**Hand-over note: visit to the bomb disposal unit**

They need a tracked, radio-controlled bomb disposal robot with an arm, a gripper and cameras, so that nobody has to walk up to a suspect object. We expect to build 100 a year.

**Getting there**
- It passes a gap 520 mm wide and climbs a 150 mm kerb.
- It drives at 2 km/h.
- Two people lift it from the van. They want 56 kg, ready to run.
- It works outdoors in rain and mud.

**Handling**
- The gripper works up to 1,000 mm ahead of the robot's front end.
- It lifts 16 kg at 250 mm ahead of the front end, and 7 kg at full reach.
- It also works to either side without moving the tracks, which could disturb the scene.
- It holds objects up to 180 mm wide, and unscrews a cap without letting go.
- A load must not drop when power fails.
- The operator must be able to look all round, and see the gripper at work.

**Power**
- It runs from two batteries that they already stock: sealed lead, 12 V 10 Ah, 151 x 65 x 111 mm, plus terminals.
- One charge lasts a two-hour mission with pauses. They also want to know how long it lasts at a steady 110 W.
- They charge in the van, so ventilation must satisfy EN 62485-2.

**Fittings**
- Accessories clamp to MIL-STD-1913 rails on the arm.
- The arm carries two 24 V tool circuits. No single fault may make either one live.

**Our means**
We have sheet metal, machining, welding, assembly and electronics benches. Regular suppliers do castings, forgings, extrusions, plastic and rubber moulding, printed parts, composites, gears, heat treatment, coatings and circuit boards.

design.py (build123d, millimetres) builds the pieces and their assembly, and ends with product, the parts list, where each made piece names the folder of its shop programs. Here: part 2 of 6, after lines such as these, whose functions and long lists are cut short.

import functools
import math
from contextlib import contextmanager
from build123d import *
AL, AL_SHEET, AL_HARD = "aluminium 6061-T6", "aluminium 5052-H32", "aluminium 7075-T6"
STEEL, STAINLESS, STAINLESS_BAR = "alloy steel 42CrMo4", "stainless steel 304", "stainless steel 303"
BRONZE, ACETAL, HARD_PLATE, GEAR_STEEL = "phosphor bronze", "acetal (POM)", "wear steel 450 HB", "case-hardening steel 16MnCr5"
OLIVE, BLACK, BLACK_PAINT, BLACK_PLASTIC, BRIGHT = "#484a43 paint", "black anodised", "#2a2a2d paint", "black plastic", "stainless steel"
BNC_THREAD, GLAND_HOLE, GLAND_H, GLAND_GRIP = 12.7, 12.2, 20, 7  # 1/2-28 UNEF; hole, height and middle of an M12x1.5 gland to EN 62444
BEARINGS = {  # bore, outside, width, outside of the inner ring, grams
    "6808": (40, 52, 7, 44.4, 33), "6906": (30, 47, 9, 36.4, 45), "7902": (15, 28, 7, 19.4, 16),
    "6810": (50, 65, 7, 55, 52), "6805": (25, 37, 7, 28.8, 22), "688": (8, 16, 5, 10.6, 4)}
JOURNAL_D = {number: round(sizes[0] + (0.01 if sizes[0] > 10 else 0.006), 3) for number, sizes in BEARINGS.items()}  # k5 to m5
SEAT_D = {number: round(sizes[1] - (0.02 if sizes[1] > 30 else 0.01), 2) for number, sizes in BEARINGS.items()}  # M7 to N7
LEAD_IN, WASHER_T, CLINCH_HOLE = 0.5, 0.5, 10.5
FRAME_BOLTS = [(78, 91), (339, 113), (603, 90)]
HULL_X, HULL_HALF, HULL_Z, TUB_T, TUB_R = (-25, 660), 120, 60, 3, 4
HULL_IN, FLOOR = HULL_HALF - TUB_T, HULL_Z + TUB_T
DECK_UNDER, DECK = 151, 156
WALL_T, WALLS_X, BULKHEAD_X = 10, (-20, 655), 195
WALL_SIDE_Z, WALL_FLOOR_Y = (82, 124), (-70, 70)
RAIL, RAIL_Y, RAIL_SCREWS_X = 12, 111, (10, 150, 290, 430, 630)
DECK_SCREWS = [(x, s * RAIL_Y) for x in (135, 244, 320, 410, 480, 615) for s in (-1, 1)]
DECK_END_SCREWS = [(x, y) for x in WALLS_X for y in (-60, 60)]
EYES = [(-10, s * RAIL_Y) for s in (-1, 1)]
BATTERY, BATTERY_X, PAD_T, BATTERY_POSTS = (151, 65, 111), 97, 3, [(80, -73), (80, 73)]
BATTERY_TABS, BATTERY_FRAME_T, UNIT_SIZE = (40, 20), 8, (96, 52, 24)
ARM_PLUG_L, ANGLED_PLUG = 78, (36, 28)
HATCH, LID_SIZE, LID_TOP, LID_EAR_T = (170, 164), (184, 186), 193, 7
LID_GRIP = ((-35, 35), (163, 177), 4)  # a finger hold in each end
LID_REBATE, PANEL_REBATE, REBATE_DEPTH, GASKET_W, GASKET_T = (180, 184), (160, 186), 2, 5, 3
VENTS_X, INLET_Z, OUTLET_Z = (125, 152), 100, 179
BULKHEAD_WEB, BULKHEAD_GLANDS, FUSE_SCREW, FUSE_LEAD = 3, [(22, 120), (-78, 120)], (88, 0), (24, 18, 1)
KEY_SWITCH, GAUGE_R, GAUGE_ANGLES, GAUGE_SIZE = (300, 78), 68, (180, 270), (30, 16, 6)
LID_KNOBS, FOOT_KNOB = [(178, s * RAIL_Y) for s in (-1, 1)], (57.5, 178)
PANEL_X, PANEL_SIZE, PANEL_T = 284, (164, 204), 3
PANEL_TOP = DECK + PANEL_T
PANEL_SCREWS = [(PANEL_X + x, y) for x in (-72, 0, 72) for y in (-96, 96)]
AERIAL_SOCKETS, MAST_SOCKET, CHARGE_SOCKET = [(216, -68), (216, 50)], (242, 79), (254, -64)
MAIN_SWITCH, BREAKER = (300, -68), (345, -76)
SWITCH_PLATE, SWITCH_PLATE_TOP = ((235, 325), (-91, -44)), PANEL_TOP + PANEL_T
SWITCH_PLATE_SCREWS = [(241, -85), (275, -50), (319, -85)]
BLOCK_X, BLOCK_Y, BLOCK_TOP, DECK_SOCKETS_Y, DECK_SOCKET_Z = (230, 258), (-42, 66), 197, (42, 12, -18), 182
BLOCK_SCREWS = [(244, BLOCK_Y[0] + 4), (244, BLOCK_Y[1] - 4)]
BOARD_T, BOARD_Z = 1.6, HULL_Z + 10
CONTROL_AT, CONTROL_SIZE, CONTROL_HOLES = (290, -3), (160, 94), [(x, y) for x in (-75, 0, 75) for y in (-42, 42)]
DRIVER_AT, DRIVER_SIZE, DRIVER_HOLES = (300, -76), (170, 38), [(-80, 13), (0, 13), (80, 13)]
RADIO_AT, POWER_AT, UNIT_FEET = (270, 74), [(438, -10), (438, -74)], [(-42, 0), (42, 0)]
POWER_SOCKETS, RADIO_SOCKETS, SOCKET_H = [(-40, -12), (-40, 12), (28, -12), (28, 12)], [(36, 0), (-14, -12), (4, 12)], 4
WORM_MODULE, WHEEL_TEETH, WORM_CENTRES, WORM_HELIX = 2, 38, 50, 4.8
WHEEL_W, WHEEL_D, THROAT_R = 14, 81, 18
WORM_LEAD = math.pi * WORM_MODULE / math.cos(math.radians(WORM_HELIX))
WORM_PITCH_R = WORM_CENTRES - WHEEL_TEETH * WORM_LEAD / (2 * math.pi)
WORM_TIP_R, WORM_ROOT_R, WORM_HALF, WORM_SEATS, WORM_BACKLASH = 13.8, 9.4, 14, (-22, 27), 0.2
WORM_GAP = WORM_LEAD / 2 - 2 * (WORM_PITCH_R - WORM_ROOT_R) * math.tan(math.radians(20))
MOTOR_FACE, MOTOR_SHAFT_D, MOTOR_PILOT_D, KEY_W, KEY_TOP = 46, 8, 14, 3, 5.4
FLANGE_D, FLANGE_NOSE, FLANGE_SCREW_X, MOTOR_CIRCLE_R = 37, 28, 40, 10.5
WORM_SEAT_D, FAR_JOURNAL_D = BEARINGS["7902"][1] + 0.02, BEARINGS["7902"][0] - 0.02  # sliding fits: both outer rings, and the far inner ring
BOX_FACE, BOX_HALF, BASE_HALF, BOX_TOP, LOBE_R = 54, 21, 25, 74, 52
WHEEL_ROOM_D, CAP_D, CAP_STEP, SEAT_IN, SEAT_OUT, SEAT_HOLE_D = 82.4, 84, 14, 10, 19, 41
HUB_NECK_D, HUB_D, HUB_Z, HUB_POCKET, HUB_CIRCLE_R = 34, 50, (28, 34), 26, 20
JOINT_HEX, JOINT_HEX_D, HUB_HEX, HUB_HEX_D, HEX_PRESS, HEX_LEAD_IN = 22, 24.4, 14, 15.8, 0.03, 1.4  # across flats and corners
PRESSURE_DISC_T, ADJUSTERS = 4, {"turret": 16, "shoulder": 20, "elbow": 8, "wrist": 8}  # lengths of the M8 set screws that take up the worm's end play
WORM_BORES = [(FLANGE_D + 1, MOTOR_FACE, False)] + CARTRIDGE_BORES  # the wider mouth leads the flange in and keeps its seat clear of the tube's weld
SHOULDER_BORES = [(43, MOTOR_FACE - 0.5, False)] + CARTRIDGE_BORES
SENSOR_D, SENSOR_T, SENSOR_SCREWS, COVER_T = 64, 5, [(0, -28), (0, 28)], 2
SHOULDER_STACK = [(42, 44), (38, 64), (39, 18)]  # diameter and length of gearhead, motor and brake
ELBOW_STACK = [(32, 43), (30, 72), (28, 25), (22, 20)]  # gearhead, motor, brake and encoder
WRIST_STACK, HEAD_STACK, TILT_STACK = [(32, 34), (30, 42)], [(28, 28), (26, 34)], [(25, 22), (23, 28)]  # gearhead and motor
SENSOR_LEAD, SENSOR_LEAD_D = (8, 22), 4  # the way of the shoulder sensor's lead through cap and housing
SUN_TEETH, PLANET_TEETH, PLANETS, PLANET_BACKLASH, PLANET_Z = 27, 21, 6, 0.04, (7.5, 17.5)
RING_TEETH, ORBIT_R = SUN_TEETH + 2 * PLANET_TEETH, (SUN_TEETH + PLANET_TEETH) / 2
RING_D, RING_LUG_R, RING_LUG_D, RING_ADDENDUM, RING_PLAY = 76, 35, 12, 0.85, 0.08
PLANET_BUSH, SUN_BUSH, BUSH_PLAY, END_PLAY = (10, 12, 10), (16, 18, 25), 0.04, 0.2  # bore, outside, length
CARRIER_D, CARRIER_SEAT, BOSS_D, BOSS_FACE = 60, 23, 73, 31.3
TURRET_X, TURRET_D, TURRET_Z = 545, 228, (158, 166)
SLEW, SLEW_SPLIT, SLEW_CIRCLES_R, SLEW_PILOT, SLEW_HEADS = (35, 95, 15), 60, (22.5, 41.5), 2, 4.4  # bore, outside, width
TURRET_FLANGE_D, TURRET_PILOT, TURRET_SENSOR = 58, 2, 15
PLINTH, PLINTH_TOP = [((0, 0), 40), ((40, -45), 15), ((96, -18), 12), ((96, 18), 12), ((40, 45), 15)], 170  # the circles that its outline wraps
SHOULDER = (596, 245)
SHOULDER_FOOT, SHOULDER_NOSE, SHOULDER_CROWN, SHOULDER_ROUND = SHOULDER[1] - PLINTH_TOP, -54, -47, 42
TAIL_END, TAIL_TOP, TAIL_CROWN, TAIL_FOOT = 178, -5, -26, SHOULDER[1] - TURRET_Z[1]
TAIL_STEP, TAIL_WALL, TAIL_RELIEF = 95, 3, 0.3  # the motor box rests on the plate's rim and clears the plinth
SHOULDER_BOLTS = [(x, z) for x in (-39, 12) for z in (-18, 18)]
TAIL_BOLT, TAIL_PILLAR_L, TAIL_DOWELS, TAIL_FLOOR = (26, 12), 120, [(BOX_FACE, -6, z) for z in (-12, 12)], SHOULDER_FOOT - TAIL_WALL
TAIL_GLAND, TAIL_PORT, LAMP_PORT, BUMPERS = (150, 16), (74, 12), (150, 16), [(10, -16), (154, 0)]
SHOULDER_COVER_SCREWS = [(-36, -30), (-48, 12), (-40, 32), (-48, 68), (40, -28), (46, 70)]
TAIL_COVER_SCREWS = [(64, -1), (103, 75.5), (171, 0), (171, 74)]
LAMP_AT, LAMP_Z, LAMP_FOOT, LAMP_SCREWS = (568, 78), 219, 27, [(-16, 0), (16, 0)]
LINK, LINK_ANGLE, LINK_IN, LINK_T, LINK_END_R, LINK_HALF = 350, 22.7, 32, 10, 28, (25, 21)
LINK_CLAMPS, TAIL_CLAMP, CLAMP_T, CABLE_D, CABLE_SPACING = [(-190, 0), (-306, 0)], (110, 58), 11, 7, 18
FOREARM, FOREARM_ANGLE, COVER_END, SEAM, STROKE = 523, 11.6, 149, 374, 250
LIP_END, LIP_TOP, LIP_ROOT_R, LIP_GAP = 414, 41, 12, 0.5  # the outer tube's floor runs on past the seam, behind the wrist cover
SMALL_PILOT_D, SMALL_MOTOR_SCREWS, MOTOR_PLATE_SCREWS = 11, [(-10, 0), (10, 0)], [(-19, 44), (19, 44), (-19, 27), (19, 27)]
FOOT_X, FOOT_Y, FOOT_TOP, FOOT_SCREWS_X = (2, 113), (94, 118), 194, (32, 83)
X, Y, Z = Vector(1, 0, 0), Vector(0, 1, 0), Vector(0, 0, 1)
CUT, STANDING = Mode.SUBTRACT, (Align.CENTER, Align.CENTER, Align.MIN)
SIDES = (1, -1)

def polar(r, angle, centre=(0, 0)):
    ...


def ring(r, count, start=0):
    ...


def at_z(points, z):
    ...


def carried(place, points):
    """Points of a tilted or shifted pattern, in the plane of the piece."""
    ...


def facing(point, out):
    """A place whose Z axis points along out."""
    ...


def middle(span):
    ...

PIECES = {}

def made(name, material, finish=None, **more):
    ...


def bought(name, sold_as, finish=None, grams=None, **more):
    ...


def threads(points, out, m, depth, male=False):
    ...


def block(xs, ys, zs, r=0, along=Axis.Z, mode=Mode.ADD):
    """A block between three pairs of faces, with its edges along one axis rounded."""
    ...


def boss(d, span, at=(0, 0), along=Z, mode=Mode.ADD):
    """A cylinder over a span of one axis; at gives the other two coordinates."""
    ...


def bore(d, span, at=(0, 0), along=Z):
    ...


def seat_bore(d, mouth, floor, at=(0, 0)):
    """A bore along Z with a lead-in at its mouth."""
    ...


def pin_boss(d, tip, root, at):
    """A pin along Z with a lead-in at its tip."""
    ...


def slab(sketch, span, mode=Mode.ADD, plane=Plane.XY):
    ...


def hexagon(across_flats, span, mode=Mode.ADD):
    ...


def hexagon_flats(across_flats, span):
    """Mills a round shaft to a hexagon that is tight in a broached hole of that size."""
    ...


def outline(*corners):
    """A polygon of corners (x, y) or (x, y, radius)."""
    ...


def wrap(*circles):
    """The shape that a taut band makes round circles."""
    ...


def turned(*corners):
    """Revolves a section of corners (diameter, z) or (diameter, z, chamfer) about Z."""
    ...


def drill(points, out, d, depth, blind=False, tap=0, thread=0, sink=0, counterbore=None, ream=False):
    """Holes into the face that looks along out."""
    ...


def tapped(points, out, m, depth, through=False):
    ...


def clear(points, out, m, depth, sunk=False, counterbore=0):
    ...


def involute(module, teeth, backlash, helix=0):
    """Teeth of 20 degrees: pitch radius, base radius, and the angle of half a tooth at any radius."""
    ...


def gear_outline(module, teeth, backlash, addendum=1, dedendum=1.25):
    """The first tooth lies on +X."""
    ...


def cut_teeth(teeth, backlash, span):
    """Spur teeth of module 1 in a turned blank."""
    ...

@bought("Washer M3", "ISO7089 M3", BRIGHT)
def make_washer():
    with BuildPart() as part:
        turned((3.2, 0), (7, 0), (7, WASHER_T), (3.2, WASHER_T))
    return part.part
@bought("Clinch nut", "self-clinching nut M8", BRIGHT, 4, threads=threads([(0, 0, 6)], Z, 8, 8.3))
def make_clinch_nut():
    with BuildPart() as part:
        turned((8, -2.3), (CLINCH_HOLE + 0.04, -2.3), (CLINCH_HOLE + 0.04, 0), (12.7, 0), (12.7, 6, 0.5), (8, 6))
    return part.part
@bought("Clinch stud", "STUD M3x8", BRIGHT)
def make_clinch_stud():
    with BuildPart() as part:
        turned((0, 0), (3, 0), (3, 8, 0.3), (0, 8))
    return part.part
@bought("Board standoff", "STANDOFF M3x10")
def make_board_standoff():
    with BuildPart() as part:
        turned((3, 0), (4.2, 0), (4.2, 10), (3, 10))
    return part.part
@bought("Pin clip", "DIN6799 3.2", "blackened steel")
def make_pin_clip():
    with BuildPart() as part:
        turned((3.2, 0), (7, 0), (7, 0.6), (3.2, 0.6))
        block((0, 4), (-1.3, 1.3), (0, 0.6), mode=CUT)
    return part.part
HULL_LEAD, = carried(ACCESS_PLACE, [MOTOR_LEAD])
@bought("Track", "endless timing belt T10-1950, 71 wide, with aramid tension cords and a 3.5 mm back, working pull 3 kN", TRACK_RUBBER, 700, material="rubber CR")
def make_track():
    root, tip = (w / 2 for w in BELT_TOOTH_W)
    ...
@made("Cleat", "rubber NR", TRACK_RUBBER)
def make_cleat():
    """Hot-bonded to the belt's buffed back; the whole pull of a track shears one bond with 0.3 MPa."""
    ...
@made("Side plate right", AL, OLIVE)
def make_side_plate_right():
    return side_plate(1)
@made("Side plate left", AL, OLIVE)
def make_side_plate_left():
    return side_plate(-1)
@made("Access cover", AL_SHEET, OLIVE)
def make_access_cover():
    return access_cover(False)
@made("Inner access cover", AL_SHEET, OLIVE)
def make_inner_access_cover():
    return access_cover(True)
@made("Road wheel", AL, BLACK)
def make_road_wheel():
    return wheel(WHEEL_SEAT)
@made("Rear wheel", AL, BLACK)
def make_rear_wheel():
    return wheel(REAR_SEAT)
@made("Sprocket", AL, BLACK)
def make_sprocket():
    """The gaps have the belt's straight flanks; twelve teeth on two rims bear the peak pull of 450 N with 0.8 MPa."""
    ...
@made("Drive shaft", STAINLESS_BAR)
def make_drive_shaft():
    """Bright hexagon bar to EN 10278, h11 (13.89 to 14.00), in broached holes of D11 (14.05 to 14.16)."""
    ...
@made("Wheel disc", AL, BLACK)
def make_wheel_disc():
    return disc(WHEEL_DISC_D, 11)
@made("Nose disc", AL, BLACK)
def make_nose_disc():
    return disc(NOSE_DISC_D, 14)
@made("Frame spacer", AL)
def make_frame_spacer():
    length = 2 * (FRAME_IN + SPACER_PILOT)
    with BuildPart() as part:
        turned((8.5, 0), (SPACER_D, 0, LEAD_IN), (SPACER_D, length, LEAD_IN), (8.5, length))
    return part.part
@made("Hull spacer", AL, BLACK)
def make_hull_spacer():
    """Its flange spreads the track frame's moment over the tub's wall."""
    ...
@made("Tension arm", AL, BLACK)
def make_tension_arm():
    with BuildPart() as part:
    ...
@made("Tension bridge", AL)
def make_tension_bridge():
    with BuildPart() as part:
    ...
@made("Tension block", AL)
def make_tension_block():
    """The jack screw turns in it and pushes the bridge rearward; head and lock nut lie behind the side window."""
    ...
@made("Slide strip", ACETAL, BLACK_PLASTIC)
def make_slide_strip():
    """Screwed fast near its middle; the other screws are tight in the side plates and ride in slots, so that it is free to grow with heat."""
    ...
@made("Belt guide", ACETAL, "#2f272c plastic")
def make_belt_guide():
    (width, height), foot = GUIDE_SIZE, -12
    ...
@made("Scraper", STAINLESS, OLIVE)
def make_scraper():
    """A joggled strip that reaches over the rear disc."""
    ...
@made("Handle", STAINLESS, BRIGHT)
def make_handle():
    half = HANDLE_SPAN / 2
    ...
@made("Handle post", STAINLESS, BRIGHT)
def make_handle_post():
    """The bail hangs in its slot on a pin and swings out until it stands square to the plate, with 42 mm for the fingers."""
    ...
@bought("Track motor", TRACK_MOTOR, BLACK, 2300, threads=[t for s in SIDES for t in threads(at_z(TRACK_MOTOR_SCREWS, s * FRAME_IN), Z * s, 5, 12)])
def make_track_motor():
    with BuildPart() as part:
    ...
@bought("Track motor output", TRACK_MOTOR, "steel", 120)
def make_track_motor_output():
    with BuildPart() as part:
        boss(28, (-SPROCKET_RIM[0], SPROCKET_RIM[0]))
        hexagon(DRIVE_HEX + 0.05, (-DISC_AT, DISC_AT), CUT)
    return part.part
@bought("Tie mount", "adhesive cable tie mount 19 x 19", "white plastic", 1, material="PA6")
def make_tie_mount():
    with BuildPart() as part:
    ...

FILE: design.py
@functools.cache
def p_clip(d):
    @bought(f"P-clip {d} mm", f"nylon P-clip for {d} mm cable", BLACK_PLASTIC, material="PA6")
    def make():
        with BuildPart() as part:
            block((-4, 4), (-d / 2 - 4, 4), (0, 1))
            boss(d + 2, (-4, 4), (-d / 2 - 4, d / 2 + 1.1), X)
            bore(d, (-4, 4), (-d / 2 - 4, d / 2 + 1.1), X)
            clear([(0, 0, 1)], Z, 3, 1)
        return part.part
    return make


# ================================================================ hull
BOARD_POSTS = carried(Pos(*CONTROL_AT), CONTROL_HOLES) + carried(Pos(*DRIVER_AT), DRIVER_HOLES)
UNIT_SCREWS = [p for at in [RADIO_AT, *POWER_AT] for p in carried(Pos(*at), UNIT_FEET)]
TUB_FLOOR_SCREWS = [(x, y) for x in (*WALLS_X, BULKHEAD_X) for y in WALL_FLOOR_Y]
TUB_SIDE_SCREWS = [(x, z) for x in (*WALLS_X, BULKHEAD_X) for z in WALL_SIDE_Z] + [(x, DECK_UNDER - RAIL / 2) for x in RAIL_SCREWS_X]
FOOT_SCREWS = [(x, s * RAIL_Y) for x in FOOT_SCREWS_X for s in SIDES]
SLEW_INNER_SCREWS, SLEW_OUTER_SCREWS = (ring(r, 8, 22.5) for r in SLEW_CIRCLES_R)


def tub_section(half, floor, r):
    return outline((-half, DECK_UNDER), (-half, floor, r), (half, floor, r), (half, DECK_UNDER))


@made("Hull tub", AL_SHEET, OLIVE)
def make_hull_tub():
    with BuildPart() as part:
        slab(tub_section(HULL_HALF, HULL_Z, TUB_R + TUB_T), HULL_X, plane=Plane.YZ)
        slab(tub_section(HULL_IN, FLOOR, TUB_R), HULL_X, CUT, Plane.YZ)
        clear(at_z(TUB_FLOOR_SCREWS + UNIT_SCREWS + BATTERY_POSTS, HULL_Z), -Z, 4, TUB_T)
        tapped([(x, -HULL_HALF, INLET_Z) for x in VENTS_X], -Y, 16, TUB_T, through=True)
        drill(at_z(BOARD_POSTS, HULL_Z), -Z, 4.2, TUB_T)
        for s in SIDES:
            clear([(x, s * HULL_HALF, z) for x, z in TUB_SIDE_SCREWS], Y * s, 4, TUB_T)
            drill([(x, s * HULL_HALF, z) for x, z in FRAME_BOLTS], Y * s, CLINCH_HOLE, TUB_T)
            drill([(HULL_LEAD[0], s * HULL_HALF, HULL_LEAD[1])], Y * s, GLAND_HOLE, TUB_T)
    return part.part


def cross_wall(inner=False):
    face = WALL_T / 2
    with BuildPart() as part:
        slab(tub_section(HULL_IN, FLOOR, TUB_R + 2), (-face, face), plane=Plane.YZ)
        for s in SIDES:
            if inner:
                block((-WALL_T, face - BULKHEAD_WEB), (s * 10, s * 90), (FLOOR + 22, DECK_UNDER - 14), 10, Axis.X, CUT)
                block((-WALL_T, WALL_T), (s * (HULL_IN - RAIL - 1), s * HULL_HALF), (DECK_UNDER - RAIL - 1, DECK), mode=CUT)
            tapped([(0, s * HULL_IN, z) for z in WALL_SIDE_Z], Y * s, 4, 10.5)
        tapped([(0, y, FLOOR) for y in WALL_FLOOR_Y], -Z, 4, 10.5)
        if inner:
            drill([(face, *p) for p in BULKHEAD_GLANDS], X, GLAND_HOLE, BULKHEAD_WEB)
        else:
            tapped([(0, y, DECK_UNDER) for _, y in DECK_END_SCREWS[:2]], Z, 4, 9)
    return part.part


@made("End wall", AL, OLIVE)
def make_end_wall():
    return cross_wall()


@made("Bulkhead", AL)
def make_bulkhead():
    """Bedded in sealant to tub, rails and deck, it shuts the vented battery bay off from contactor, breaker and motors."""
    return cross_wall(inner=True)


@made("Deck rail", AL)
def make_deck_rail():
    with BuildPart() as part:
        block((WALLS_X[0] + WALL_T / 2 + 0.5, WALLS_X[1] - WALL_T / 2 - 0.5), (-RAIL / 2, RAIL / 2), (-RAIL, 0))
        tapped([(x, RAIL / 2, -RAIL / 2) for x in RAIL_SCREWS_X], Y, 4, RAIL, through=True)
        tapped([(x, 0, 0) for x, y in DECK_SCREWS if y > 0], Z, 4, RAIL, through=True)
        tapped([(x, 0, 0) for x, y in FOOT_SCREWS + LID_KNOBS + EYES if y > 0], Z, 5, RAIL, through=True)
    return part.part


@made("Deck", AL, OLIVE)
def make_deck():
    t = DECK - DECK_UNDER
    with BuildPart() as part:
        with BuildSketch(Plane.XY.offset(DECK_UNDER)):
            with Locations((middle(HULL_X), 0)):
                RectangleRounded(HULL_X[1] - HULL_X[0], 2 * HULL_HALF, 3)
            with Locations((BATTERY_X, 0)):
                RectangleRounded(*HATCH, 6, mode=CUT)
            with Locations((PANEL_X, 0)):
                RectangleRounded(*(v - 2 * GASKET_W for v in PANEL_REBATE), 6, mode=CUT)
            with Locations((TURRET_X, 0)):
                Circle(SLEW_SPLIT / 2 + 1.5, mode=CUT)
        extrude(amount=t)
        for x, (length, width) in ((BATTERY_X, LID_REBATE), (PANEL_X, PANEL_REBATE)):
            block((x - length / 2, x + length / 2), (-width / 2, width / 2), (DECK - REBATE_DEPTH, DECK), 6, mode=CUT)
        clear(at_z(DECK_SCREWS + DECK_END_SCREWS, DECK), Z, 4, t, sunk=True)
        clear(at_z(carried(Pos(TURRET_X, 0), SLEW_OUTER_SCREWS), DECK), Z, 4, t, sunk=True)
        clear(at_z(FOOT_SCREWS + LID_KNOBS + EYES, DECK), Z, 5, t)
        tapped(at_z(PANEL_SCREWS, DECK), Z, 3, t, through=True)
    return part.part


@bought("Battery", "sealed lead-acid battery 12 V 10 Ah, 151 x 65 x 111", "dark grey plastic", 3300)
def make_battery():
    length, width, height = BATTERY
    with BuildPart() as part:
        block((-length / 2, length / 2), (-width / 2, width / 2), (0, height), 3)
        for s in SIDES:
            block((BATTERY_TABS[0] - 8, BATTERY_TABS[0]), (s * BATTERY_TABS[1] - 3.15, s * BATTERY_TABS[1] + 3.15), (height, height + 5))
    return part.part


def battery_well(grow, span, r, mode=Mode.ADD):
    length, width = BATTERY[0] / 2 + grow, BATTERY[1] + grow
    block((BATTERY_X - length, BATTERY_X + length), (-width, width), span, r, mode=mode)


@made("Battery pad", "rubber EPDM", "black rubber")
def make_battery_pad():
    with BuildPart() as part:
        battery_well(0, (0, PAD_T), 4)
    return part.part


@made("Battery frame", ACETAL, BLACK_PLASTIC)
def make_battery_frame():
    with BuildPart() as part:
        battery_well(16, (0, BATTERY_FRAME_T), 10)
        battery_well(0.4, (0, BATTERY_FRAME_T), 3, CUT)
        clear(at_z(BATTERY_POSTS, BATTERY_FRAME_T), Z, 4, BATTERY_FRAME_T)
    return part.part


@made("Battery post", AL)
def make_battery_post():
    height = PAD_T + BATTERY[2] - BATTERY_FRAME_T
    with BuildPart() as part:
        boss(12, (0, height))
        tapped([(0, 0, 0)], -Z, 4, 10.5)
        tapped([(0, 0, height)], Z, 4, 10.5)
    return part.part


@made("Battery bar", AL)
def make_battery_bar():
    x, y = BATTERY_POSTS[1]
    with BuildPart() as part:
        block((x - 15, x + 15), (-y - 7, y + 7), (0, 5), 4)
        clear(at_z(BATTERY_POSTS, 5), Z, 4, 5)
        tapped(at_z([FUSE_SCREW], 5), Z, 3, 5, through=True)
    return part.part


@made("Battery lid", AL, "#37383b paint")
def make_battery_lid():
    length, width = LID_SIZE
    with BuildPart() as part:
        with BuildSketch(Plane.XY.offset(DECK)) as flange:
            with Locations((BATTERY_X, 0)):
                Rectangle(length, width)
            with Locations((LID_KNOBS[0][0], 0)):
                Rectangle(22, 2 * RAIL_Y + 16)
            fillet(flange.vertices(), 5)
        extrude(amount=LID_EAR_T)
        block((BATTERY_X - length / 2, BATTERY_X + length / 2), (-width / 2, width / 2), (DECK, LID_TOP), 5)
        block((BATTERY_X - HATCH[0] / 2, BATTERY_X + HATCH[0] / 2), (-HATCH[1] / 2 - 4, HATCH[1] / 2 + 4), (DECK, LID_TOP - 3), 10, mode=CUT)
        clear(at_z(LID_KNOBS, DECK + LID_EAR_T), Z, 5, LID_EAR_T)
        for s in SIDES:
            face = BATTERY_X + s * length / 2
            block((face, face - s * LID_GRIP[2]), *LID_GRIP[:2], 5, Axis.X, CUT)
            tapped([(FOOT_KNOB[0], s * width / 2, FOOT_KNOB[1])], Y * s, 5, 8, through=True)
        tapped([(x, width / 2, OUTLET_Z) for x in VENTS_X], Y, 16, (width - HATCH[1]) / 2 - 4, through=True)
    return part.part


@bought("Vent", "louvred vent plug M16x1 with stainless gauze, 0.8 cm2 free", BLACK_PLASTIC, 3, material="PA6", threads=threads([(0, 0, 0)], Z, 16, 7, True))
def make_vent():
    """Two low inlets and two high outlets give 1.6 cm2 each way; EN 62485-2 asks 1.3 for these batteries on boost charge."""
    with BuildPart() as part:
        turned((13, -7), (16, -7, LEAD_IN), (16, 0), (20, 0), (20, 3, 1), (13, 3))
        for x in (-3.5, 0, 3.5):
            block((x - 0.3, x + 0.3), (-7, 7), (0, 3))
    return part.part


@bought("Battery fuse", "sealed in-line holder with blade fuse 32 V 40 A, ignition-protected", BLACK_PLASTIC, 20)
def make_battery_fuse():
    """In the link between the batteries: it opens a short anywhere from their terminals on."""
    with BuildPart() as part:
        block((-5, 12), (-5, 5), (0, 2), 2)
        block((9, 35), (-FUSE_LEAD[1], FUSE_LEAD[1]), (-4.5, 6.5), 3)
        clear([(0, 0, 2)], Z, 3, 2)
    return part.part


@bought("Moment sensor", "bonded strain gauge bridge with potted amplifier, 5 V, output 0.5 to 4.5 V", "aluminium", 8)
def make_moment_sensor():
    with BuildPart() as part:
        Box(*GAUGE_SIZE, align=STANDING)
        fillet(part.edges().filter_by(Axis.Z), 3)
    return part.part


def gasket(rebate):
    """Closed-cell EPDM; the cover lands on the deck and squeezes it by a third."""
    with BuildPart() as part:
        with BuildSketch():
            RectangleRounded(*(v - 0.4 for v in rebate), 6)
            RectangleRounded(*(v - 2 * GASKET_W for v in rebate), 6, mode=CUT)
        extrude(amount=GASKET_T)
    return part.part


@made("Lid gasket", "foam", "black rubber")
def make_lid_gasket():
    return gasket(LID_REBATE)


@made("Panel gasket", "foam", "black rubber")
def make_panel_gasket():
    return gasket(PANEL_REBATE)


@functools.cache
def knob(length, neck):
    @bought(f"Thumb screw M5x{length}", f"lobed thumb screw M5x{length}", BLACK_PLASTIC, 14, threads=threads([(0, 0, 0)], Z, 5, length, True))
    def make():
        with BuildPart() as part:
            turned((0, -length), (5, -length, 0.5), (5, 0), (11, 0), (11, neck), (22, neck, 1), (22, neck + 9, 2), (0, neck + 9))
            for p in ring(13, 6):
                bore(7, (neck, neck + 9), p)
        return part.part
    return make


@bought("Eye bolt", "eye bolt M5x16", BRIGHT, 18, threads=threads([(0, 0, 0)], Z, 5, 16, True))
def make_eye_bolt():
    with BuildPart() as part:
        turned((0, -16), (5, -16, 0.5), (5, 0), (12, 0), (10, 5), (0, 5))
        with Locations(facing((0, 0, 13), Y)):
            Torus(9.5, 2.2)
    return part.part


@made("Connector panel", AL, OLIVE)
def make_connector_panel():
    with BuildPart() as part:
        block((PANEL_X - PANEL_SIZE[0] / 2, PANEL_X + PANEL_SIZE[0] / 2), (-PANEL_SIZE[1] / 2, PANEL_SIZE[1] / 2), (DECK, PANEL_TOP), 6)
        block((BLOCK_X[0] + 3, BLOCK_X[1] - 6), (BLOCK_Y[0] + 9, BLOCK_Y[1] - 9), (DECK, PANEL_TOP), 6, mode=CUT)
        clear(at_z(PANEL_SCREWS + BLOCK_SCREWS + SWITCH_PLATE_SCREWS, PANEL_TOP), Z, 3, PANEL_T)
        tapped(at_z(AERIAL_SOCKETS, PANEL_TOP), Z, BNC_THREAD, PANEL_T, through=True)
        tapped(at_z([MAST_SOCKET], PANEL_TOP), Z, 12, PANEL_T, through=True)
        tapped(at_z([BREAKER, KEY_SWITCH], PANEL_TOP), Z, 16, PANEL_T, through=True)
        for centre in (MAIN_SWITCH, CHARGE_SOCKET):
            bore(20, (DECK, PANEL_TOP), centre)
    return part.part


@made("Switch plate", AL, OLIVE)
def make_switch_plate():
    with BuildPart() as part:
        block(*SWITCH_PLATE, (PANEL_TOP, SWITCH_PLATE_TOP), 6)
        for m, points in ((3, SWITCH_PLATE_SCREWS), (12, [CHARGE_SOCKET]), (16, [MAIN_SWITCH])):
            tapped(at_z(points, SWITCH_PLATE_TOP), Z, m, PANEL_T, through=True)
    return part.part


@made("Socket block", AL, BLACK)
def make_socket_block():
    with BuildPart() as part:
        block(BLOCK_X, BLOCK_Y, (PANEL_TOP, BLOCK_TOP), 4)
        block((BLOCK_X[0] + 3, BLOCK_X[1] - 6), (BLOCK_Y[0] + 9, BLOCK_Y[1] - 9), (PANEL_TOP, BLOCK_TOP - 3), 6, mode=CUT)
        tapped(at_z(BLOCK_SCREWS, PANEL_TOP), -Z, 3, 8)
        tapped([(BLOCK_X[1], y, DECK_SOCKET_Z) for y in DECK_SOCKETS_Y], X, 16, 6, through=True)
    return part.part


def panel_part(name, sold_as, finish, grams, m, depth, *above):
    """A round bought part that screws into a panel; above is its section over the panel's face."""  # sealing ring and back nut are left out
    @bought(name, sold_as, finish, grams, threads=threads([(0, 0, 0)], Z, m, min(depth, 8), True))
    def make():
        with BuildPart() as part:
            turned((0, -depth), (m, -depth, 0.5), (m, 0), *above, (0, above[-1][1]))
        return part.part
    return make


make_arm_socket = panel_part("Arm socket", "M17 panel socket, 12 pins, M16x1 thread", "nickel", 20, 16, 6, (21, 0), (21, 3), (17, 3), (17, 12))
make_small_socket = panel_part("Small socket", "M12 panel socket, 12 pins", "nickel", 10, 12, 3, (16, 0), (16, 4), (12, 4), (12, 14))
make_capped_socket = panel_part("Capped socket", "M12 panel socket, 4 pins, with sealing cap", "nickel", 14, 12, 3, (16, 0), (16, 4), (12, 4), (12, 6), (15, 6), (15, 16, 1))
make_aerial_socket = panel_part("Aerial socket", "BNC bulkhead socket 50 ohm, 1/2-28 thread", "nickel", 12, BNC_THREAD, 4, (16, 0), (16, 3), (10, 3), (10, 14))
make_main_switch = panel_part("Main switch", "push-pull main and stop switch 24 V 5 A, mushroom knob", "#3a3b3c plastic", 60, 16, 24, (30, 0), (30, 5, 1), (20, 5), (20, 18), (36, 18), (36, 24), (28, 29), (12, 31))
make_breaker = panel_part("Breaker", "self-resetting thermal circuit breaker (fuse) 24 V 35 A", BLACK_PLASTIC, 25, 16, 24, (20, 0), (20, 16, 2))
make_key_switch = panel_part("Arming switch", "sealed key switch 24 V 1 A for the tool circuits; the key comes out only at off", "nickel", 25, 16, 24, (20, 0), (20, 3, 1), (13, 3), (13, 4))


@bought("Arm plug", "M17 cable plug, 12 pins, with boot", "#2b2b2e plastic", 45, threads=[{"male": False, "d": 17, "pitch": 1, "from": (0, 0, 4), "to": (0, 0, 12)}])
def make_arm_plug():
    ribs = [c for z in range(50, 72, 5) for c in ((27 - z / 5, z), (27 - z / 5, z + 3), (11, z + 3), (11, z + 5))]
    with BuildPart() as part:
        turned((0, 12), (17, 12), (17, 4), (22, 4, 1), (22, 20, 1), (19, 20), (19, 50), *ribs, (11, ARM_PLUG_L), (0, ARM_PLUG_L))
        for p in ring(11.4, 16):
            bore(2, (4, 20), p)
    return part.part


def angled_plug(name, sold_as, finish, d):
    @bought(name, sold_as, finish, 18)
    def make():
        reach, height = ANGLED_PLUG
        with BuildPart() as part:
            turned((0, 14), (d, 14), (d, 6), (15, 6), (15, 17), (13, 17), (14, height + 7, 2), (0, height + 7))
            boss(12, (0, reach - 10), (0, height), X)
            boss(9, (0, reach), (0, height), X)
        return part.part
    return make


make_small_plug = angled_plug("Angled plug", "M12 angled cable plug, 12 pins", "#2b2b2e plastic", 12)
make_aerial_plug = angled_plug("Aerial plug", "BNC angled plug 50 ohm", "nickel", 10)
PIECES["Arm socket"]["threads"].append({"male": True, "d": 17, "pitch": 1, "from": (0, 0, 3), "to": (0, 0, 12)})
PIECES["Small socket"]["threads"] += threads([(0, 0, 14)], Z, 12, 10, True)
PIECES["Angled plug"]["threads"] = threads([(0, 0, 6)], -Z, 12, 8)


def floor_unit(name, sold_as, grams, sockets, fins):
    @bought(name, sold_as, "aluminium", grams, threads=threads(at_z(UNIT_FEET, 0), -Z, 4, 11))
    def make():
        with BuildPart() as part:
            block((-UNIT_SIZE[0] / 2, UNIT_SIZE[0] / 2), (-UNIT_SIZE[1] / 2, UNIT_SIZE[1] / 2), (0, UNIT_SIZE[2]), 2)
            for y in fins:
                block((-30, 18), (y - 2, y + 2), (UNIT_SIZE[2] - 6, UNIT_SIZE[2]), mode=CUT)
            for x, y in sockets:
                block((x - 5, x + 5), (y - 11, y + 11), (UNIT_SIZE[2], UNIT_SIZE[2] + SOCKET_H))
            drill(at_z(UNIT_FEET, 0), -Z, 4, 11)
        return part.part
    return make


make_power_driver = floor_unit("Power driver", "dual DC motor driver 24 V 2 x 25 A, current limits, serial input with time-out, brake outputs and encoder inputs", 190, POWER_SOCKETS, range(-16, 17, 8))
make_radio = floor_unit("Radio", "2.4 GHz data and video radio 24 V 6 W, three differential video inputs", 220, RADIO_SOCKETS, ())


def board(size, holes):
    with BuildPart() as part:
        Box(*size, BOARD_T, align=STANDING)
        drill(at_z(holes, BOARD_T), Z, 3.2, BOARD_T)
    return part.part


@made("Control board", "FR4", "green plastic")
def make_control_board():
    return board(CONTROL_SIZE, CONTROL_HOLES)


@made("Driver board", "FR4", "green plastic")
def make_driver_board():
    return board(DRIVER_SIZE, DRIVER_HOLES)


@made("Forearm board", "FR4", "green plastic")
def make_forearm_board():
    return board(DRIVER_SIZE, DRIVER_HOLES)


# ================================================================ the worm gearbox of turret, shoulder, elbow and wrist
HUB_SCREWS, MOTOR_SCREWS = ring(HUB_CIRCLE_R, 6, 30), ring(MOTOR_CIRCLE_R, 4, 45)
HUB_DOWELS, CARRIER_DOWELS = ring(HUB_CIRCLE_R, 2), ring(HUB_CIRCLE_R, 6)
TURRET_PLATE_SCREWS, TURRET_BOLTS = ring(SLEW_CIRCLES_R[0], 8), [(x, y) for x, y in SLEW_OUTER_SCREWS if y < 20]
LOBE_SCREWS = [polar(47, a) for a in (155, 205, 262, 330)] + [(-18, 68), (20, 70), (46, 28)]

CAP_SCREW = polar(37.5, -LINK_ANGLE)
NECK_SCREWS, HUB_HOLE = [(COVER_END - 7, 32), (COVER_END - 7, 68)], (HUB_NECK_D + 2, [(0, 0)])
WRIST_NECK_SCREWS = [(FOREARM - LIP_END - 16, 32), NECK_SCREWS[1]]
TOOLING_HOLES = (3, [(26, 56), (-39, 43)])  # in the covers of elbow and wrist, over solid wall
TURRET_COVER_SCREWS = [(-42, -42), (46, -42), (-44, 48), (16, 70)]
FLANGE_MIDDLE, FLANGE_TOP, FLANGE_SCREW_HOLE = Vector(FLANGE_SCREW_X, WORM_CENTRES), (Y, BOX_TOP - WORM_CENTRES), (12, [(FLANGE_SCREW_X, WORM_CENTRES)])
FLANGE_SCREWS = {"turret": [FLANGE_TOP, (Z, BOX_HALF)], "shoulder": [(Z, BASE_HALF), (-Z, BASE_HALF)],  # the way out, and the face's distance from the worm
                 "elbow": [FLANGE_TOP, (-Z, BOX_HALF)], "wrist": [FLANGE_TOP, (Z, BOX_HALF)]}


@made("Worm", STEEL, "steel")
def make_worm():
    """The near bearing is pressed on. The far journal slides into its bearing inside the housing, and is set with medium-strength retaining compound."""
    (rear, front), core, flare = WORM_SEATS, 18, (WORM_TIP_R + 1 - WORM_ROOT_R) * math.tan(math.radians(20))
    gap = outline((WORM_ROOT_R, -WORM_GAP / 2), (WORM_TIP_R + 1, -WORM_GAP / 2 - flare), (WORM_TIP_R + 1, WORM_GAP / 2 + flare), (WORM_ROOT_R, WORM_GAP / 2))
    groove = sweep(Plane.XZ * gap, Helix(WORM_LEAD, WORM_LEAD, WORM_PITCH_R), is_frenet=True)
    journal = JOURNAL_D["7902"]
    with BuildPart() as part:
        turned((MOTOR_SHAFT_D, rear - 7), (FAR_JOURNAL_D, rear - 7, LEAD_IN), (FAR_JOURNAL_D, rear), (core, rear), (core, -WORM_HALF), (2 * WORM_TIP_R, -WORM_HALF),
               (2 * WORM_TIP_R, WORM_HALF), (core, WORM_HALF), (core, front), (journal, front), (journal, front + 7, LEAD_IN), (MOTOR_SHAFT_D, front + 7))
        for k in range(-3, 3):
            with Locations((0, 0, k * WORM_LEAD)):
                add(groove, mode=CUT)
        block((0, KEY_TOP), (-KEY_W / 2, KEY_W / 2), (rear - 7, front + 7), mode=CUT)
    return part.part


def worm_wheel(name, hub):
    @bought(name, f"throated bronze worm wheel, module 2, 38 teeth, 50 mm centres, 80 N m, hub {hub[1] - hub[0]:g} long", "bronze", material=BRONZE)
    def make():  # the hobbed gaps are drawn as arcs round the worm
        pitch_r, _, half = involute(WORM_MODULE, WHEEL_TEETH, WORM_BACKLASH, WORM_HELIX)
        flanks = [[polar(r, s * (180 / WHEEL_TEETH - half(r))) for r in (pitch_r - 2.25, pitch_r, pitch_r + 3)] for s in SIDES]
        with BuildPart() as gap:
            with BuildSketch():
                with BuildLine():
                    for flank in flanks:
                        ThreePointArc(*flank)
                    for k in (0, 2):
                        Line(flanks[0][k], flanks[1][k])
                make_face()
            revolve(axis=Axis((pitch_r + THROAT_R, 0, 0), Y))
            block((0, WHEEL_D / 2 + 4), (-WHEEL_W, WHEEL_W), (-WHEEL_W, WHEEL_W), mode=Mode.INTERSECT)
        rim = [(HUB_NECK_D + 1, -WHEEL_W / 2), (WHEEL_D, -WHEEL_W / 2), (WHEEL_D, WHEEL_W / 2), (HUB_NECK_D + 1, WHEEL_W / 2)]
        with BuildPart() as part:
            turned(*rim)
            boss(HUB_NECK_D + 1, hub)
            Torus(WORM_CENTRES, WORM_PITCH_R - WORM_MODULE, mode=CUT)
            with PolarLocations(0, WHEEL_TEETH, 180 / WHEEL_TEETH):
                add(Rot(-WORM_HELIX, 0, 0) * gap.part, mode=CUT)
            hexagon(JOINT_HEX, hub, CUT)
            drill(at_z(ring(25, 8), WHEEL_W / 2), Z, 10, WHEEL_W)
        return part.part
    return make


make_worm_wheel = worm_wheel("Worm wheel", (-SEAT_IN, SEAT_IN))
make_short_worm_wheel = worm_wheel("Short-hub worm wheel", (-WHEEL_W / 2, SEAT_IN - 0.5))


# At the shoulder's rated 215 N m the worm wheel bears 66 N m and the mean planet 750 N a mesh. With 1.4 times that on the worst planet,
# the sun has 320 MPa at the root and 1,410 on the flank (case-hardened), and the ring 890 on the flank (32 HRC: 1,250 allowed for under 100,000 meshes).
@made("Sun gear", GEAR_STEEL, "steel")
def make_sun_gear():
    end, shoulder, face = END_PLAY - SEAT_IN, WHEEL_W / 2, PLANET_Z[1]
    with BuildPart() as part:
        turned((SUN_BUSH[1], end), (JOINT_HEX_D, end, HEX_LEAD_IN), (JOINT_HEX_D, shoulder), (SUN_TEETH + 2, shoulder), (SUN_TEETH + 2, face), (SUN_BUSH[1], face, LEAD_IN))
        cut_teeth(SUN_TEETH, PLANET_BACKLASH, (shoulder, face))
        hexagon_flats(JOINT_HEX, (end, shoulder))
    return part.part


@made("Planet gear", GEAR_STEEL, "steel")
def make_planet_gear():
    (inner, outer), hole = PLANET_Z, PLANET_BUSH[1]
    with BuildPart() as part:
        turned((hole, inner), (PLANET_TEETH + 2, inner), (PLANET_TEETH + 2, outer), (hole, outer, LEAD_IN))
        cut_teeth(PLANET_TEETH, PLANET_BACKLASH, PLANET_Z)
    return part.part


def ring_outline(play=0):
    with BuildSketch(mode=Mode.PRIVATE) as shape:
        Circle(RING_D / 2 + play)
        with PolarLocations(RING_LUG_R, 6):
            Circle(RING_LUG_D / 2 + play)
        fillet([v for v in shape.vertices() if math.hypot(v.X, v.Y) < RING_D / 2 + 1], 8)
    return shape.sketch


def ring_teeth():
    return gear_outline(1, RING_TEETH, -PLANET_BACKLASH, 1.25, RING_ADDENDUM)


@made("Ring gear", STEEL, "steel")
def make_ring_gear():
    """Six lugs pass the torque to the housing. It floats in their play and centres itself on the planets, under a light torque, while its retaining compound cures."""
    with BuildPart() as part:
        slab(ring_outline(), PLANET_Z)
        slab(ring_teeth(), PLANET_Z, CUT)
    return part.part


@made("Planet carrier", STEEL, "zinc steel")
def make_planet_carrier():
    """In one piece: the left link bar's hub, the planets' pins, and the shaft that runs through the sun to the right hub."""
    end, web, face, shaft = 0.5 - HUB_POCKET, PLANET_Z[1] + END_PLAY, HUB_Z[1], SUN_BUSH[0] - BUSH_PLAY
    journal, shoulder = JOURNAL_D["6810"], BEARINGS["6810"][3]
    with BuildPart() as part:
        turned((0, end), (shaft, end, HEX_LEAD_IN), (shaft, web), (CARRIER_D, web), (CARRIER_D, CARRIER_SEAT - 0.5),
               (shoulder - 1, CARRIER_SEAT - 0.5), (shoulder - 1, CARRIER_SEAT), (journal, CARRIER_SEAT), (journal, face, LEAD_IN), (28, face), (28, HUB_POCKET), (0, HUB_POCKET))
        for centre in ring(ORBIT_R, PLANETS):
            pin_boss(PLANET_BUSH[0] - BUSH_PLAY, PLANET_Z[0], web, centre)
        hexagon_flats(HUB_HEX, (end, -SEAT_IN))
        tapped([(0, 0, end)], -Z, 8, 15)
        tapped(at_z(HUB_SCREWS, face), Z, 5, 8)
        drill(at_z(CARRIER_DOWELS, face), Z, 5, face - HUB_Z[0] + 1, blind=True, ream=True)
    return part.part


@made("Wrist shaft", STEEL, "steel")
def make_wrist_shaft():
    end, head = 0.5 - HUB_POCKET, SEAT_OUT + 1.5
    with BuildPart() as part:
        turned((0, end), (HUB_HEX_D, end, HEX_LEAD_IN), (HUB_HEX_D, 0.5 - SEAT_IN), (JOINT_HEX_D, 0.5 - SEAT_IN, HEX_LEAD_IN), (JOINT_HEX_D, SEAT_IN),
               (JOURNAL_D["6906"], SEAT_IN, LEAD_IN), (JOURNAL_D["6906"], SEAT_OUT), (HUB_NECK_D, SEAT_OUT), (HUB_NECK_D, head), (0, head))
        hexagon_flats(HUB_HEX, (end, 0.5 - SEAT_IN))
        hexagon_flats(JOINT_HEX, (0.5 - SEAT_IN, SEAT_IN))
        tapped([(0, 0, end)], -Z, 8, 15)
    return part.part


@made("Turret shaft", STEEL, "steel")
def make_turret_shaft():
    """Its flange lies between the slewing bearing's inner ring and the turret plate."""
    under = SLEW_PILOT - BASE_HALF
    flange = under - SLEW[2]
    top, end = flange - (TURRET_Z[0] + TURRET_PILOT - DECK_UNDER), SEAT_IN - 0.5
    with BuildPart() as part:
        turned((0, under), (25, under), (25, top), (TURRET_FLANGE_D, top, LEAD_IN), (TURRET_FLANGE_D, flange), (SLEW[0] - 0.02, flange), (SLEW[0] - 0.02, under - LEAD_IN), (HUB_NECK_D, under),
               (HUB_NECK_D, -SEAT_IN, LEAD_IN), (JOINT_HEX_D, -SEAT_IN), (JOINT_HEX_D, end, HEX_LEAD_IN), (0, end))
        hexagon_flats(JOINT_HEX, (-SEAT_IN, end))
        tapped([(0, 0, end)], Z, 8, 15)
        tapped(at_z(SLEW_INNER_SCREWS, top), -Z, 4, flange - top, through=True)
        tapped(at_z(TURRET_PLATE_SCREWS, top), -Z, 5, flange - top, through=True)
    return part.part


@made("Joint hub", STEEL, "zinc steel")
def make_joint_hub():
    back, face = HUB_Z
    with BuildPart() as part:
        turned((HUB_HEX, SEAT_IN), (JOURNAL_D["6906"], SEAT_IN, LEAD_IN), (JOURNAL_D["6906"], SEAT_OUT), (HUB_NECK_D, SEAT_OUT, 0.3), (HUB_NECK_D, back), (HUB_D, back, LEAD_IN),
               (HUB_D, face, LEAD_IN), (29, face), (29, HUB_POCKET), (HUB_HEX, HUB_POCKET))
        hexagon(HUB_HEX, (SEAT_IN, HUB_POCKET), CUT)
        tapped(at_z(HUB_SCREWS, face), Z, 5, face - back, through=True)
        drill(at_z(HUB_DOWELS, face), Z, 5, face - back, ream=True)
    return part.part


@made("Shaft washer", STAINLESS)
def make_shaft_washer():
    with BuildPart() as part:
        boss(28, (0, 3))
        clear([(0, 0, 3)], Z, 8, 3)
    return part.part


def bearing_cap(*face):
    turned((SEAT_D["6906"], SEAT_IN, LEAD_IN), (56, SEAT_IN), (56, CAP_STEP), (CAP_D - 0.04, CAP_STEP, 0.3), *face,
           (SEAT_HOLE_D, BOX_HALF), (SEAT_HOLE_D, SEAT_OUT), (SEAT_D["6906"], SEAT_OUT))


@made("Bearing cap", AL)
def make_bearing_cap():
    with BuildPart() as part:
        bearing_cap((CAP_D - 0.04, BOX_HALF))
    return part.part


@made("Shoulder cap", AL)
def make_shoulder_cap():
    """The angle sensor lies in its recess; one of the cover's screws keeps it from turning."""
    with BuildPart() as part:
        bearing_cap((CAP_D - 0.04, BASE_HALF), (SENSOR_D + 1, BASE_HALF), (SENSOR_D + 1, BOX_HALF))
        tapped(at_z(SENSOR_SCREWS, BOX_HALF), Z, 3, 4)
        tapped(at_z([CAP_SCREW], BASE_HALF), Z, 3, 5)
        drill([(CAP_D / 2, *SENSOR_LEAD)], X, SENSOR_LEAD_D, 12, blind=True)
    return part.part


@made("Motor flange", AL_HARD)
def make_motor_flange():
    front, seat = WORM_SEATS[1], WORM_SEAT_D
    with BuildPart() as part:
        turned((seat, FLANGE_NOSE, LEAD_IN), (FLANGE_D - 0.04, FLANGE_NOSE, LEAD_IN), (FLANGE_D - 0.04, MOTOR_FACE), (MOTOR_PILOT_D + 0.05, MOTOR_FACE),
               (MOTOR_PILOT_D + 0.05, front + 8), (23, front + 8), (23, front + 7), (seat, front + 7))
        clear(at_z(MOTOR_SCREWS, front + 7), -Z, 3, MOTOR_FACE - front - 7, counterbore=5)
        for out in (X, Y, -Y):
            tapped([out * (FLANGE_D / 2) + Z * FLANGE_SCREW_X], out, 5, FLANGE_D / 2 - 6, through=True)
    return part.part


@made("Pressure disc", STEEL, "steel")
def make_pressure_disc():
    """A set screw presses it on the outer ring of the worm's far bearing: 0.3 N m, with thread locker, preloads the pair with about 200 N."""
    rim = BEARINGS["7902"][1] - 0.2
    with BuildPart() as part:
        turned((0, 0), (rim, 0, LEAD_IN), (rim, PRESSURE_DISC_T), (23, PRESSURE_DISC_T), (23, PRESSURE_DISC_T - 0.6), (0, PRESSURE_DISC_T - 0.6))
    return part.part


def stack_length(stack):
    return sum(length for _, length in stack)


def gearmotor(name, sold_as, grams, stack, screws=MOTOR_SCREWS, pilot=MOTOR_PILOT_D, shaft=(MOTOR_SHAFT_D, 32), flats=()):
    """Case and output of a round gearmotor; the shaft points along +Z from its face."""
    sides = [(d, -stack_length(stack[:k + j])) for k, (d, _) in enumerate(stack) for j in (0, 1)][::-1]

    @bought(name, sold_as, "#303236 paint", grams, threads=threads(at_z(screws, 0), Z, 3, 7))
    def case():
        with BuildPart() as part:
            turned((0, -stack_length(stack)), (*sides[0], 1), *sides[1:], (pilot, 0), (pilot, 2), (shaft[0], 2), (shaft[0], -7), (pilot, -7), (pilot, -10), (0, -10))
            drill(at_z(screws, 0), Z, 3, 7)
        return part.part

    @bought(name + " shaft", sold_as, "steel", round(shaft[0] ** 2 * (shaft[1] + 10) / 160))
    def output():
        across, end = shaft
        with BuildPart() as part:
            turned((0, -10), (pilot, -10), (pilot, -7), (across, -7), (across, end, 0.4), (0, end))
            if not flats:
                block((0, KEY_TOP - 0.2), (-KEY_W / 2, KEY_W / 2), (max(6, end - 19), end - 1))
            for x in flats:
                block((x, 3 * x), (-across, across), (4, end), mode=CUT)
        return part.part
    return case, output


# Watts are for intermittent duty. The gearheads are ordered with two common faces, so that the joints share their flanges.
SMALL_FACE = dict(screws=SMALL_MOTOR_SCREWS, pilot=SMALL_PILOT_D)
TURRET_MOTOR = gearmotor("Turret motor", "planetary DC gear motor 32 mm, 24 V 40 W, 86:1", 330, WRIST_STACK)  # the wrist has the same
SHOULDER_MOTOR = gearmotor("Shoulder motor", "planetary DC gear motor 24 V 120 W: two-stage gearhead 42 x 44, 32:1, coreless motor 38 x 64, flat spring-applied brake 39 x 18 of 0.3 N m", 860, SHOULDER_STACK)
ELBOW_MOTOR = gearmotor("Elbow motor", "planetary DC gear motor 24 V 90 W: two-stage gearhead 32 x 43, 33:1, coreless motor 30 x 72, spring-applied brake 28 x 25, multi-turn absolute encoder 22 x 20", 600, ELBOW_STACK)
ROLL_MOTOR = gearmotor("Roll motor", "planetary DC gear motor 28 mm, 24 V 20 W, 264:1, Hall encoder 5 to 30 V", 205, HEAD_STACK, shaft=(MOTOR_SHAFT_D, 21), **SMALL_FACE)
JAW_MOTOR = gearmotor("Jaw motor", "planetary DC gear motor 28 mm, 24 V 30 W, 44:1, Hall encoder 5 to 30 V", 180, HEAD_STACK, shaft=(6, 13), flats=[2, -2], **SMALL_FACE)
TILT_MOTOR = gearmotor("Tilt motor", "self-locking DC gear motor 25 mm, 24 V 4 W, 750:1, slip clutch", 95, TILT_STACK, shaft=(6, 18), flats=[2.5], **SMALL_FACE)
SENSOR = "sealed hollow-shaft angle sensor 5 V, 34 x 64 x 5, with sprung grip fingers in its bore"


@bought("Angle sensor", SENSOR, "aluminium", 25)
def make_angle_sensor():
    with BuildPart() as part:
        turned((40, 0), (SENSOR_D, 0), (SENSOR_D, SENSOR_T), (40, SENSOR_T))
        clear(at_z(SENSOR_SCREWS, SENSOR_T), Z, 3, SENSOR_T, sunk=True)
    return part.part


@bought("Angle sensor rotor", SENSOR, BLACK_PLASTIC, 5)
def make_angle_sensor_rotor():
    with BuildPart() as part:
        turned((HUB_NECK_D - 0.08, 0), (40, 0), (40, SENSOR_T), (HUB_NECK_D - 0.08, SENSOR_T))
    return part.part


def gear_rooms(name, s, cover, cover_screws, bores=WORM_BORES):
    """Hollows a gearbox that opens toward s x Z, in a face at the distance cover from its middle."""
    bore(WHEEL_ROOM_D, (-s * SEAT_IN, s * cover))
    for d, start, _ in bores:
        bore(d, (start, BOX_FACE), (WORM_CENTRES, 0), X)
    tapped(at_z(cover_screws, s * cover), Z * s, 3, 5)
    tapped([(bores[-1][1], WORM_CENTRES, 0)], X, 8, ADJUSTERS[name] + 1.5, through=True)
    for out, face in FLANGE_SCREWS[name]:
        clear([FLANGE_MIDDLE + out * face], out, 5, face - 17, sunk=face > BOX_HALF)


def planet_rooms(half):
    """The cap's seat, the ring gear's pocket, and the boss that holds the carrier's bearing."""
    boss(BOSS_D, (-half, -BOSS_FACE))
    seat_bore(CAP_D, half, CAP_STEP)
    slab(ring_outline(RING_PLAY), (-PLANET_Z[1], 0), CUT)
    seat_bore(SEAT_D["6810"], -PLANET_Z[1], -CARRIER_SEAT - BEARINGS["6810"][2])
    bore(CARRIER_D, (-BOSS_FACE, 0))


def cover_plate(shape, screws, *holes):
    """holes: further ones, as a diameter and its places."""
    with BuildPart() as part:
        slab(shape, (0, COVER_T))
        for d, points in holes:
            drill(at_z(points, COVER_T), Z, d, COVER_T)
        clear(at_z(screws, COVER_T), Z, 3, COVER_T)
    return part.part


# ================================================================ turret and shoulder
def turret_outline():
    return outline((-50, -50, 10), (BOX_FACE, -50, 6), (BOX_FACE, BOX_TOP), (-50, BOX_TOP, 10))


@made("Turret housing", AL)
def make_turret_housing():
    """Hangs on the slewing bearing's outer ring; the sensor and its lead lie in a recess under the bearing."""
    with BuildPart() as part:
        slab(turret_outline(), (-BASE_HALF, BOX_HALF))
        gear_rooms("turret", 1, BOX_HALF, TURRET_COVER_SCREWS)
        for centre in TURRET_BOLTS:
            bore(11, (-SEAT_IN, BOX_HALF), centre)
        seat_bore(SLEW[1] + 0.04, -BASE_HALF, SLEW_PILOT - BASE_HALF)
        bore(SENSOR_D + 2, (-TURRET_SENSOR, -BASE_HALF))
        block((0, BOX_FACE + 1), (-5, 5), (-TURRET_SENSOR, -BASE_HALF), mode=CUT)
        bore(SEAT_HOLE_D, (-BASE_HALF, 0))
        tapped(at_z(SENSOR_SCREWS, -TURRET_SENSOR), -Z, 3, TURRET_SENSOR - SEAT_IN, through=True)
        clear(at_z(TURRET_BOLTS, -SEAT_IN), Z, 4, BASE_HALF - SEAT_IN, counterbore=4)
    return part.part


@made("Turret cover", AL_SHEET)
def make_turret_cover():
    return cover_plate(turret_outline(), TURRET_COVER_SCREWS, FLANGE_SCREW_HOLE)


SLEWING_BEARING = "sealed crossed roller bearing 35x95x15 with mounting holes, static moment 700 N m"


@bought("Slewing bearing outer ring", SLEWING_BEARING, "steel", 430, threads=threads(at_z(SLEW_OUTER_SCREWS, SLEW[2]), Z, 4, SLEW[2]))
def make_slewing_outer():
    with BuildPart() as part:
        turned((SLEW_SPLIT, 0), (SLEW[1], 0, LEAD_IN), (SLEW[1], SLEW[2], LEAD_IN), (SLEW_SPLIT, SLEW[2]))
        drill(at_z(SLEW_OUTER_SCREWS, SLEW[2]), Z, 4, SLEW[2])
    return part.part


@bought("Slewing bearing inner ring", SLEWING_BEARING, "steel", 190)
def make_slewing_inner():
    with BuildPart() as part:
        turned((SLEW[0], 0, 0.3), (SLEW_SPLIT, 0), (SLEW_SPLIT, SLEW[2]), (SLEW[0], SLEW[2], 0.3))
        clear(at_z(SLEW_INNER_SCREWS, 0), -Z, 4, SLEW[2], counterbore=SLEW_HEADS)
    return part.part


def on_turret(points):
    return [(SHOULDER[0] - x - TURRET_X, -z) for x, z in points]


LAMP_FEET = [(LAMP_AT[0] - TURRET_X + x, s * LAMP_AT[1]) for s in SIDES for x, _ in LAMP_SCREWS]


@made("Turret plate", AL_HARD, OLIVE)
def make_turret_plate():
    """A plinth carries the arm's moment from the shoulder's foot to the shaft's flange: at most 180 MPa at the rated 215 N m and 220 at the peak, of 500 at yield."""
    under, rim = TURRET_Z
    with BuildPart() as part:
        boss(TURRET_D, TURRET_Z)
        slab(wrap(*PLINTH), (rim, PLINTH_TOP))
        seat_bore(TURRET_FLANGE_D + 0.06, under, under + TURRET_PILOT)
        clear(at_z(TURRET_PLATE_SCREWS, PLINTH_TOP), Z, 5, PLINTH_TOP - under, sunk=True)
        clear(at_z(on_turret(SHOULDER_BOLTS), under), -Z, 6, PLINTH_TOP - under, sunk=True)
        clear(at_z(LAMP_FEET, under), -Z, 4, rim - under, sunk=True)
    return part.part


def shoulder_outline():
    return outline((SHOULDER_NOSE, SHOULDER_FOOT), (SHOULDER_NOSE, SHOULDER_CROWN, SHOULDER_ROUND), (36, SHOULDER_CROWN, 20), (BOX_FACE, TAIL_CROWN), (BOX_FACE, SHOULDER_FOOT))


def tail_outline(front):
    over_plinth = SHOULDER_FOOT - TAIL_RELIEF
    return outline((front, TAIL_CROWN), (72, TAIL_TOP, 12), (TAIL_END, TAIL_TOP, 4), (TAIL_END, TAIL_FOOT),
                   (TAIL_STEP + TAIL_FOOT - SHOULDER_FOOT, TAIL_FOOT), (TAIL_STEP, over_plinth, 8.5), (front, over_plinth))


@made("Shoulder housing", AL, OLIVE)
def make_shoulder_housing():
    with BuildPart() as part:
        slab(shoulder_outline(), (-BASE_HALF, BASE_HALF))
        gear_rooms("shoulder", 1, BASE_HALF, SHOULDER_COVER_SCREWS, SHOULDER_BORES)
        planet_rooms(BASE_HALF)
        drill(TAIL_DOWELS, X, 3, 7, blind=True, ream=True)
        drill([(BOX_FACE, *SENSOR_LEAD)], X, SENSOR_LEAD_D, 14)
        tapped([(BOX_FACE, *TAIL_BOLT)], X, 5, 10)
        tapped([(x, SHOULDER_FOOT, z) for x, z in SHOULDER_BOLTS], Y, 6, 14.5)
        tapped([(BUMPERS[0][0], SHOULDER_CROWN, BUMPERS[0][1])], -Y, 4, 5)
    return part.part


@made("Motor box", AL, OLIVE)
def make_motor_box():
    """One screw into a stand-off draws it on to two dowels; it slides off rearward to free the motor."""
    with BuildPart() as part:
        slab(tail_outline(BOX_FACE), (-BASE_HALF, BASE_HALF))
        block((BOX_FACE - 20, TAIL_END - TAIL_WALL), (TAIL_TOP + 8, TAIL_FLOOR), (TAIL_WALL - BASE_HALF, BASE_HALF), 10, mode=CUT)
        boss(7, (-BASE_HALF, 5 - BASE_HALF), TAIL_CLAMP)
        tapped(at_z(TAIL_COVER_SCREWS, BASE_HALF), Z, 3, 5)
        clear([(TAIL_END, *TAIL_BOLT)], X, 5, TAIL_WALL)
        drill(TAIL_DOWELS, -X, 3.1, 7, blind=True)
        tapped([(BUMPERS[1][0], TAIL_TOP, BUMPERS[1][1])], -Y, 4, 8, through=True)
        tapped(at_z([TAIL_CLAMP], -BASE_HALF), -Z, 4, 5, through=True)
        drill(at_z([TAIL_GLAND], -BASE_HALF), -Z, GLAND_HOLE, 3)
        drill(at_z([TAIL_PORT], -BASE_HALF), -Z, 8, 3)
    return part.part


@bought("Stand-off M5", f"hexagon stand-off M5 x {TAIL_PILLAR_L}, male and female", BRIGHT, 48,
        threads=threads([(0, 0, 0)], Z, 5, 8, True) + threads([(0, 0, TAIL_PILLAR_L)], Z, 5, 12))
def make_tail_standoff():
    with BuildPart() as part:
        hexagon(8, (0, TAIL_PILLAR_L))
        boss(5, (-8, 0))
        bore(5, (TAIL_PILLAR_L - 12, TAIL_PILLAR_L))
    return part.part


@made("Shoulder cover", AL_SHEET, OLIVE)
def make_shoulder_cover():
    return cover_plate(shoulder_outline(), SHOULDER_COVER_SCREWS + [CAP_SCREW], (SENSOR_D + 1, [(0, 0)]), FLANGE_SCREW_HOLE)


@made("Motor box lid", AL_SHEET, OLIVE)
def make_motor_box_lid():
    return cover_plate(tail_outline(BOX_FACE + 0.4), TAIL_COVER_SCREWS, (6, [LAMP_PORT]))


@bought("Bumper", "rubber buffer 16 x 7 with M4 stud", "black rubber", 5, threads=threads([(0, 0, 0)], Z, 4, 4, True))
def make_bumper():
    with BuildPart() as part:
        turned((0, -4), (4, -4), (4, 0), (16, 0), (14, 7, 2), (0, 7))
    return part.part


@functools.cache
def gland(d):
    @bought(f"Cable gland {d} mm", f"IP68 cable gland M12x1.5 for {d} mm", "nickel", 14, threads=[{"male": True, "d": 12, "pitch": 1.5, "from": (0, 0, 0), "to": (0, 0, -6.5)}])
    def make():
        with BuildPart() as part:
            turned((0, -6.5), (12, -6.5), (12, 8), (13.6, 8), (13.6, GLAND_H, 2), (0, GLAND_H))
            for span in ((0, 3), (8, 15)):
                hexagon(14, span)
            bore(d, (-6.5, GLAND_H))
        return part.part
    return make


@bought("Gland nut", "gland lock nut M12x1.5", "nickel", 2, threads=[{"male": False, "d": 12, "pitch": 1.5, "from": (0, 0, 0), "to": (0, 0, 2.8)}])
def make_gland_nut():
    with BuildPart() as part:
        hexagon(15, (0, 2.8))
        bore(12, (0, 2.8))
    return part.part
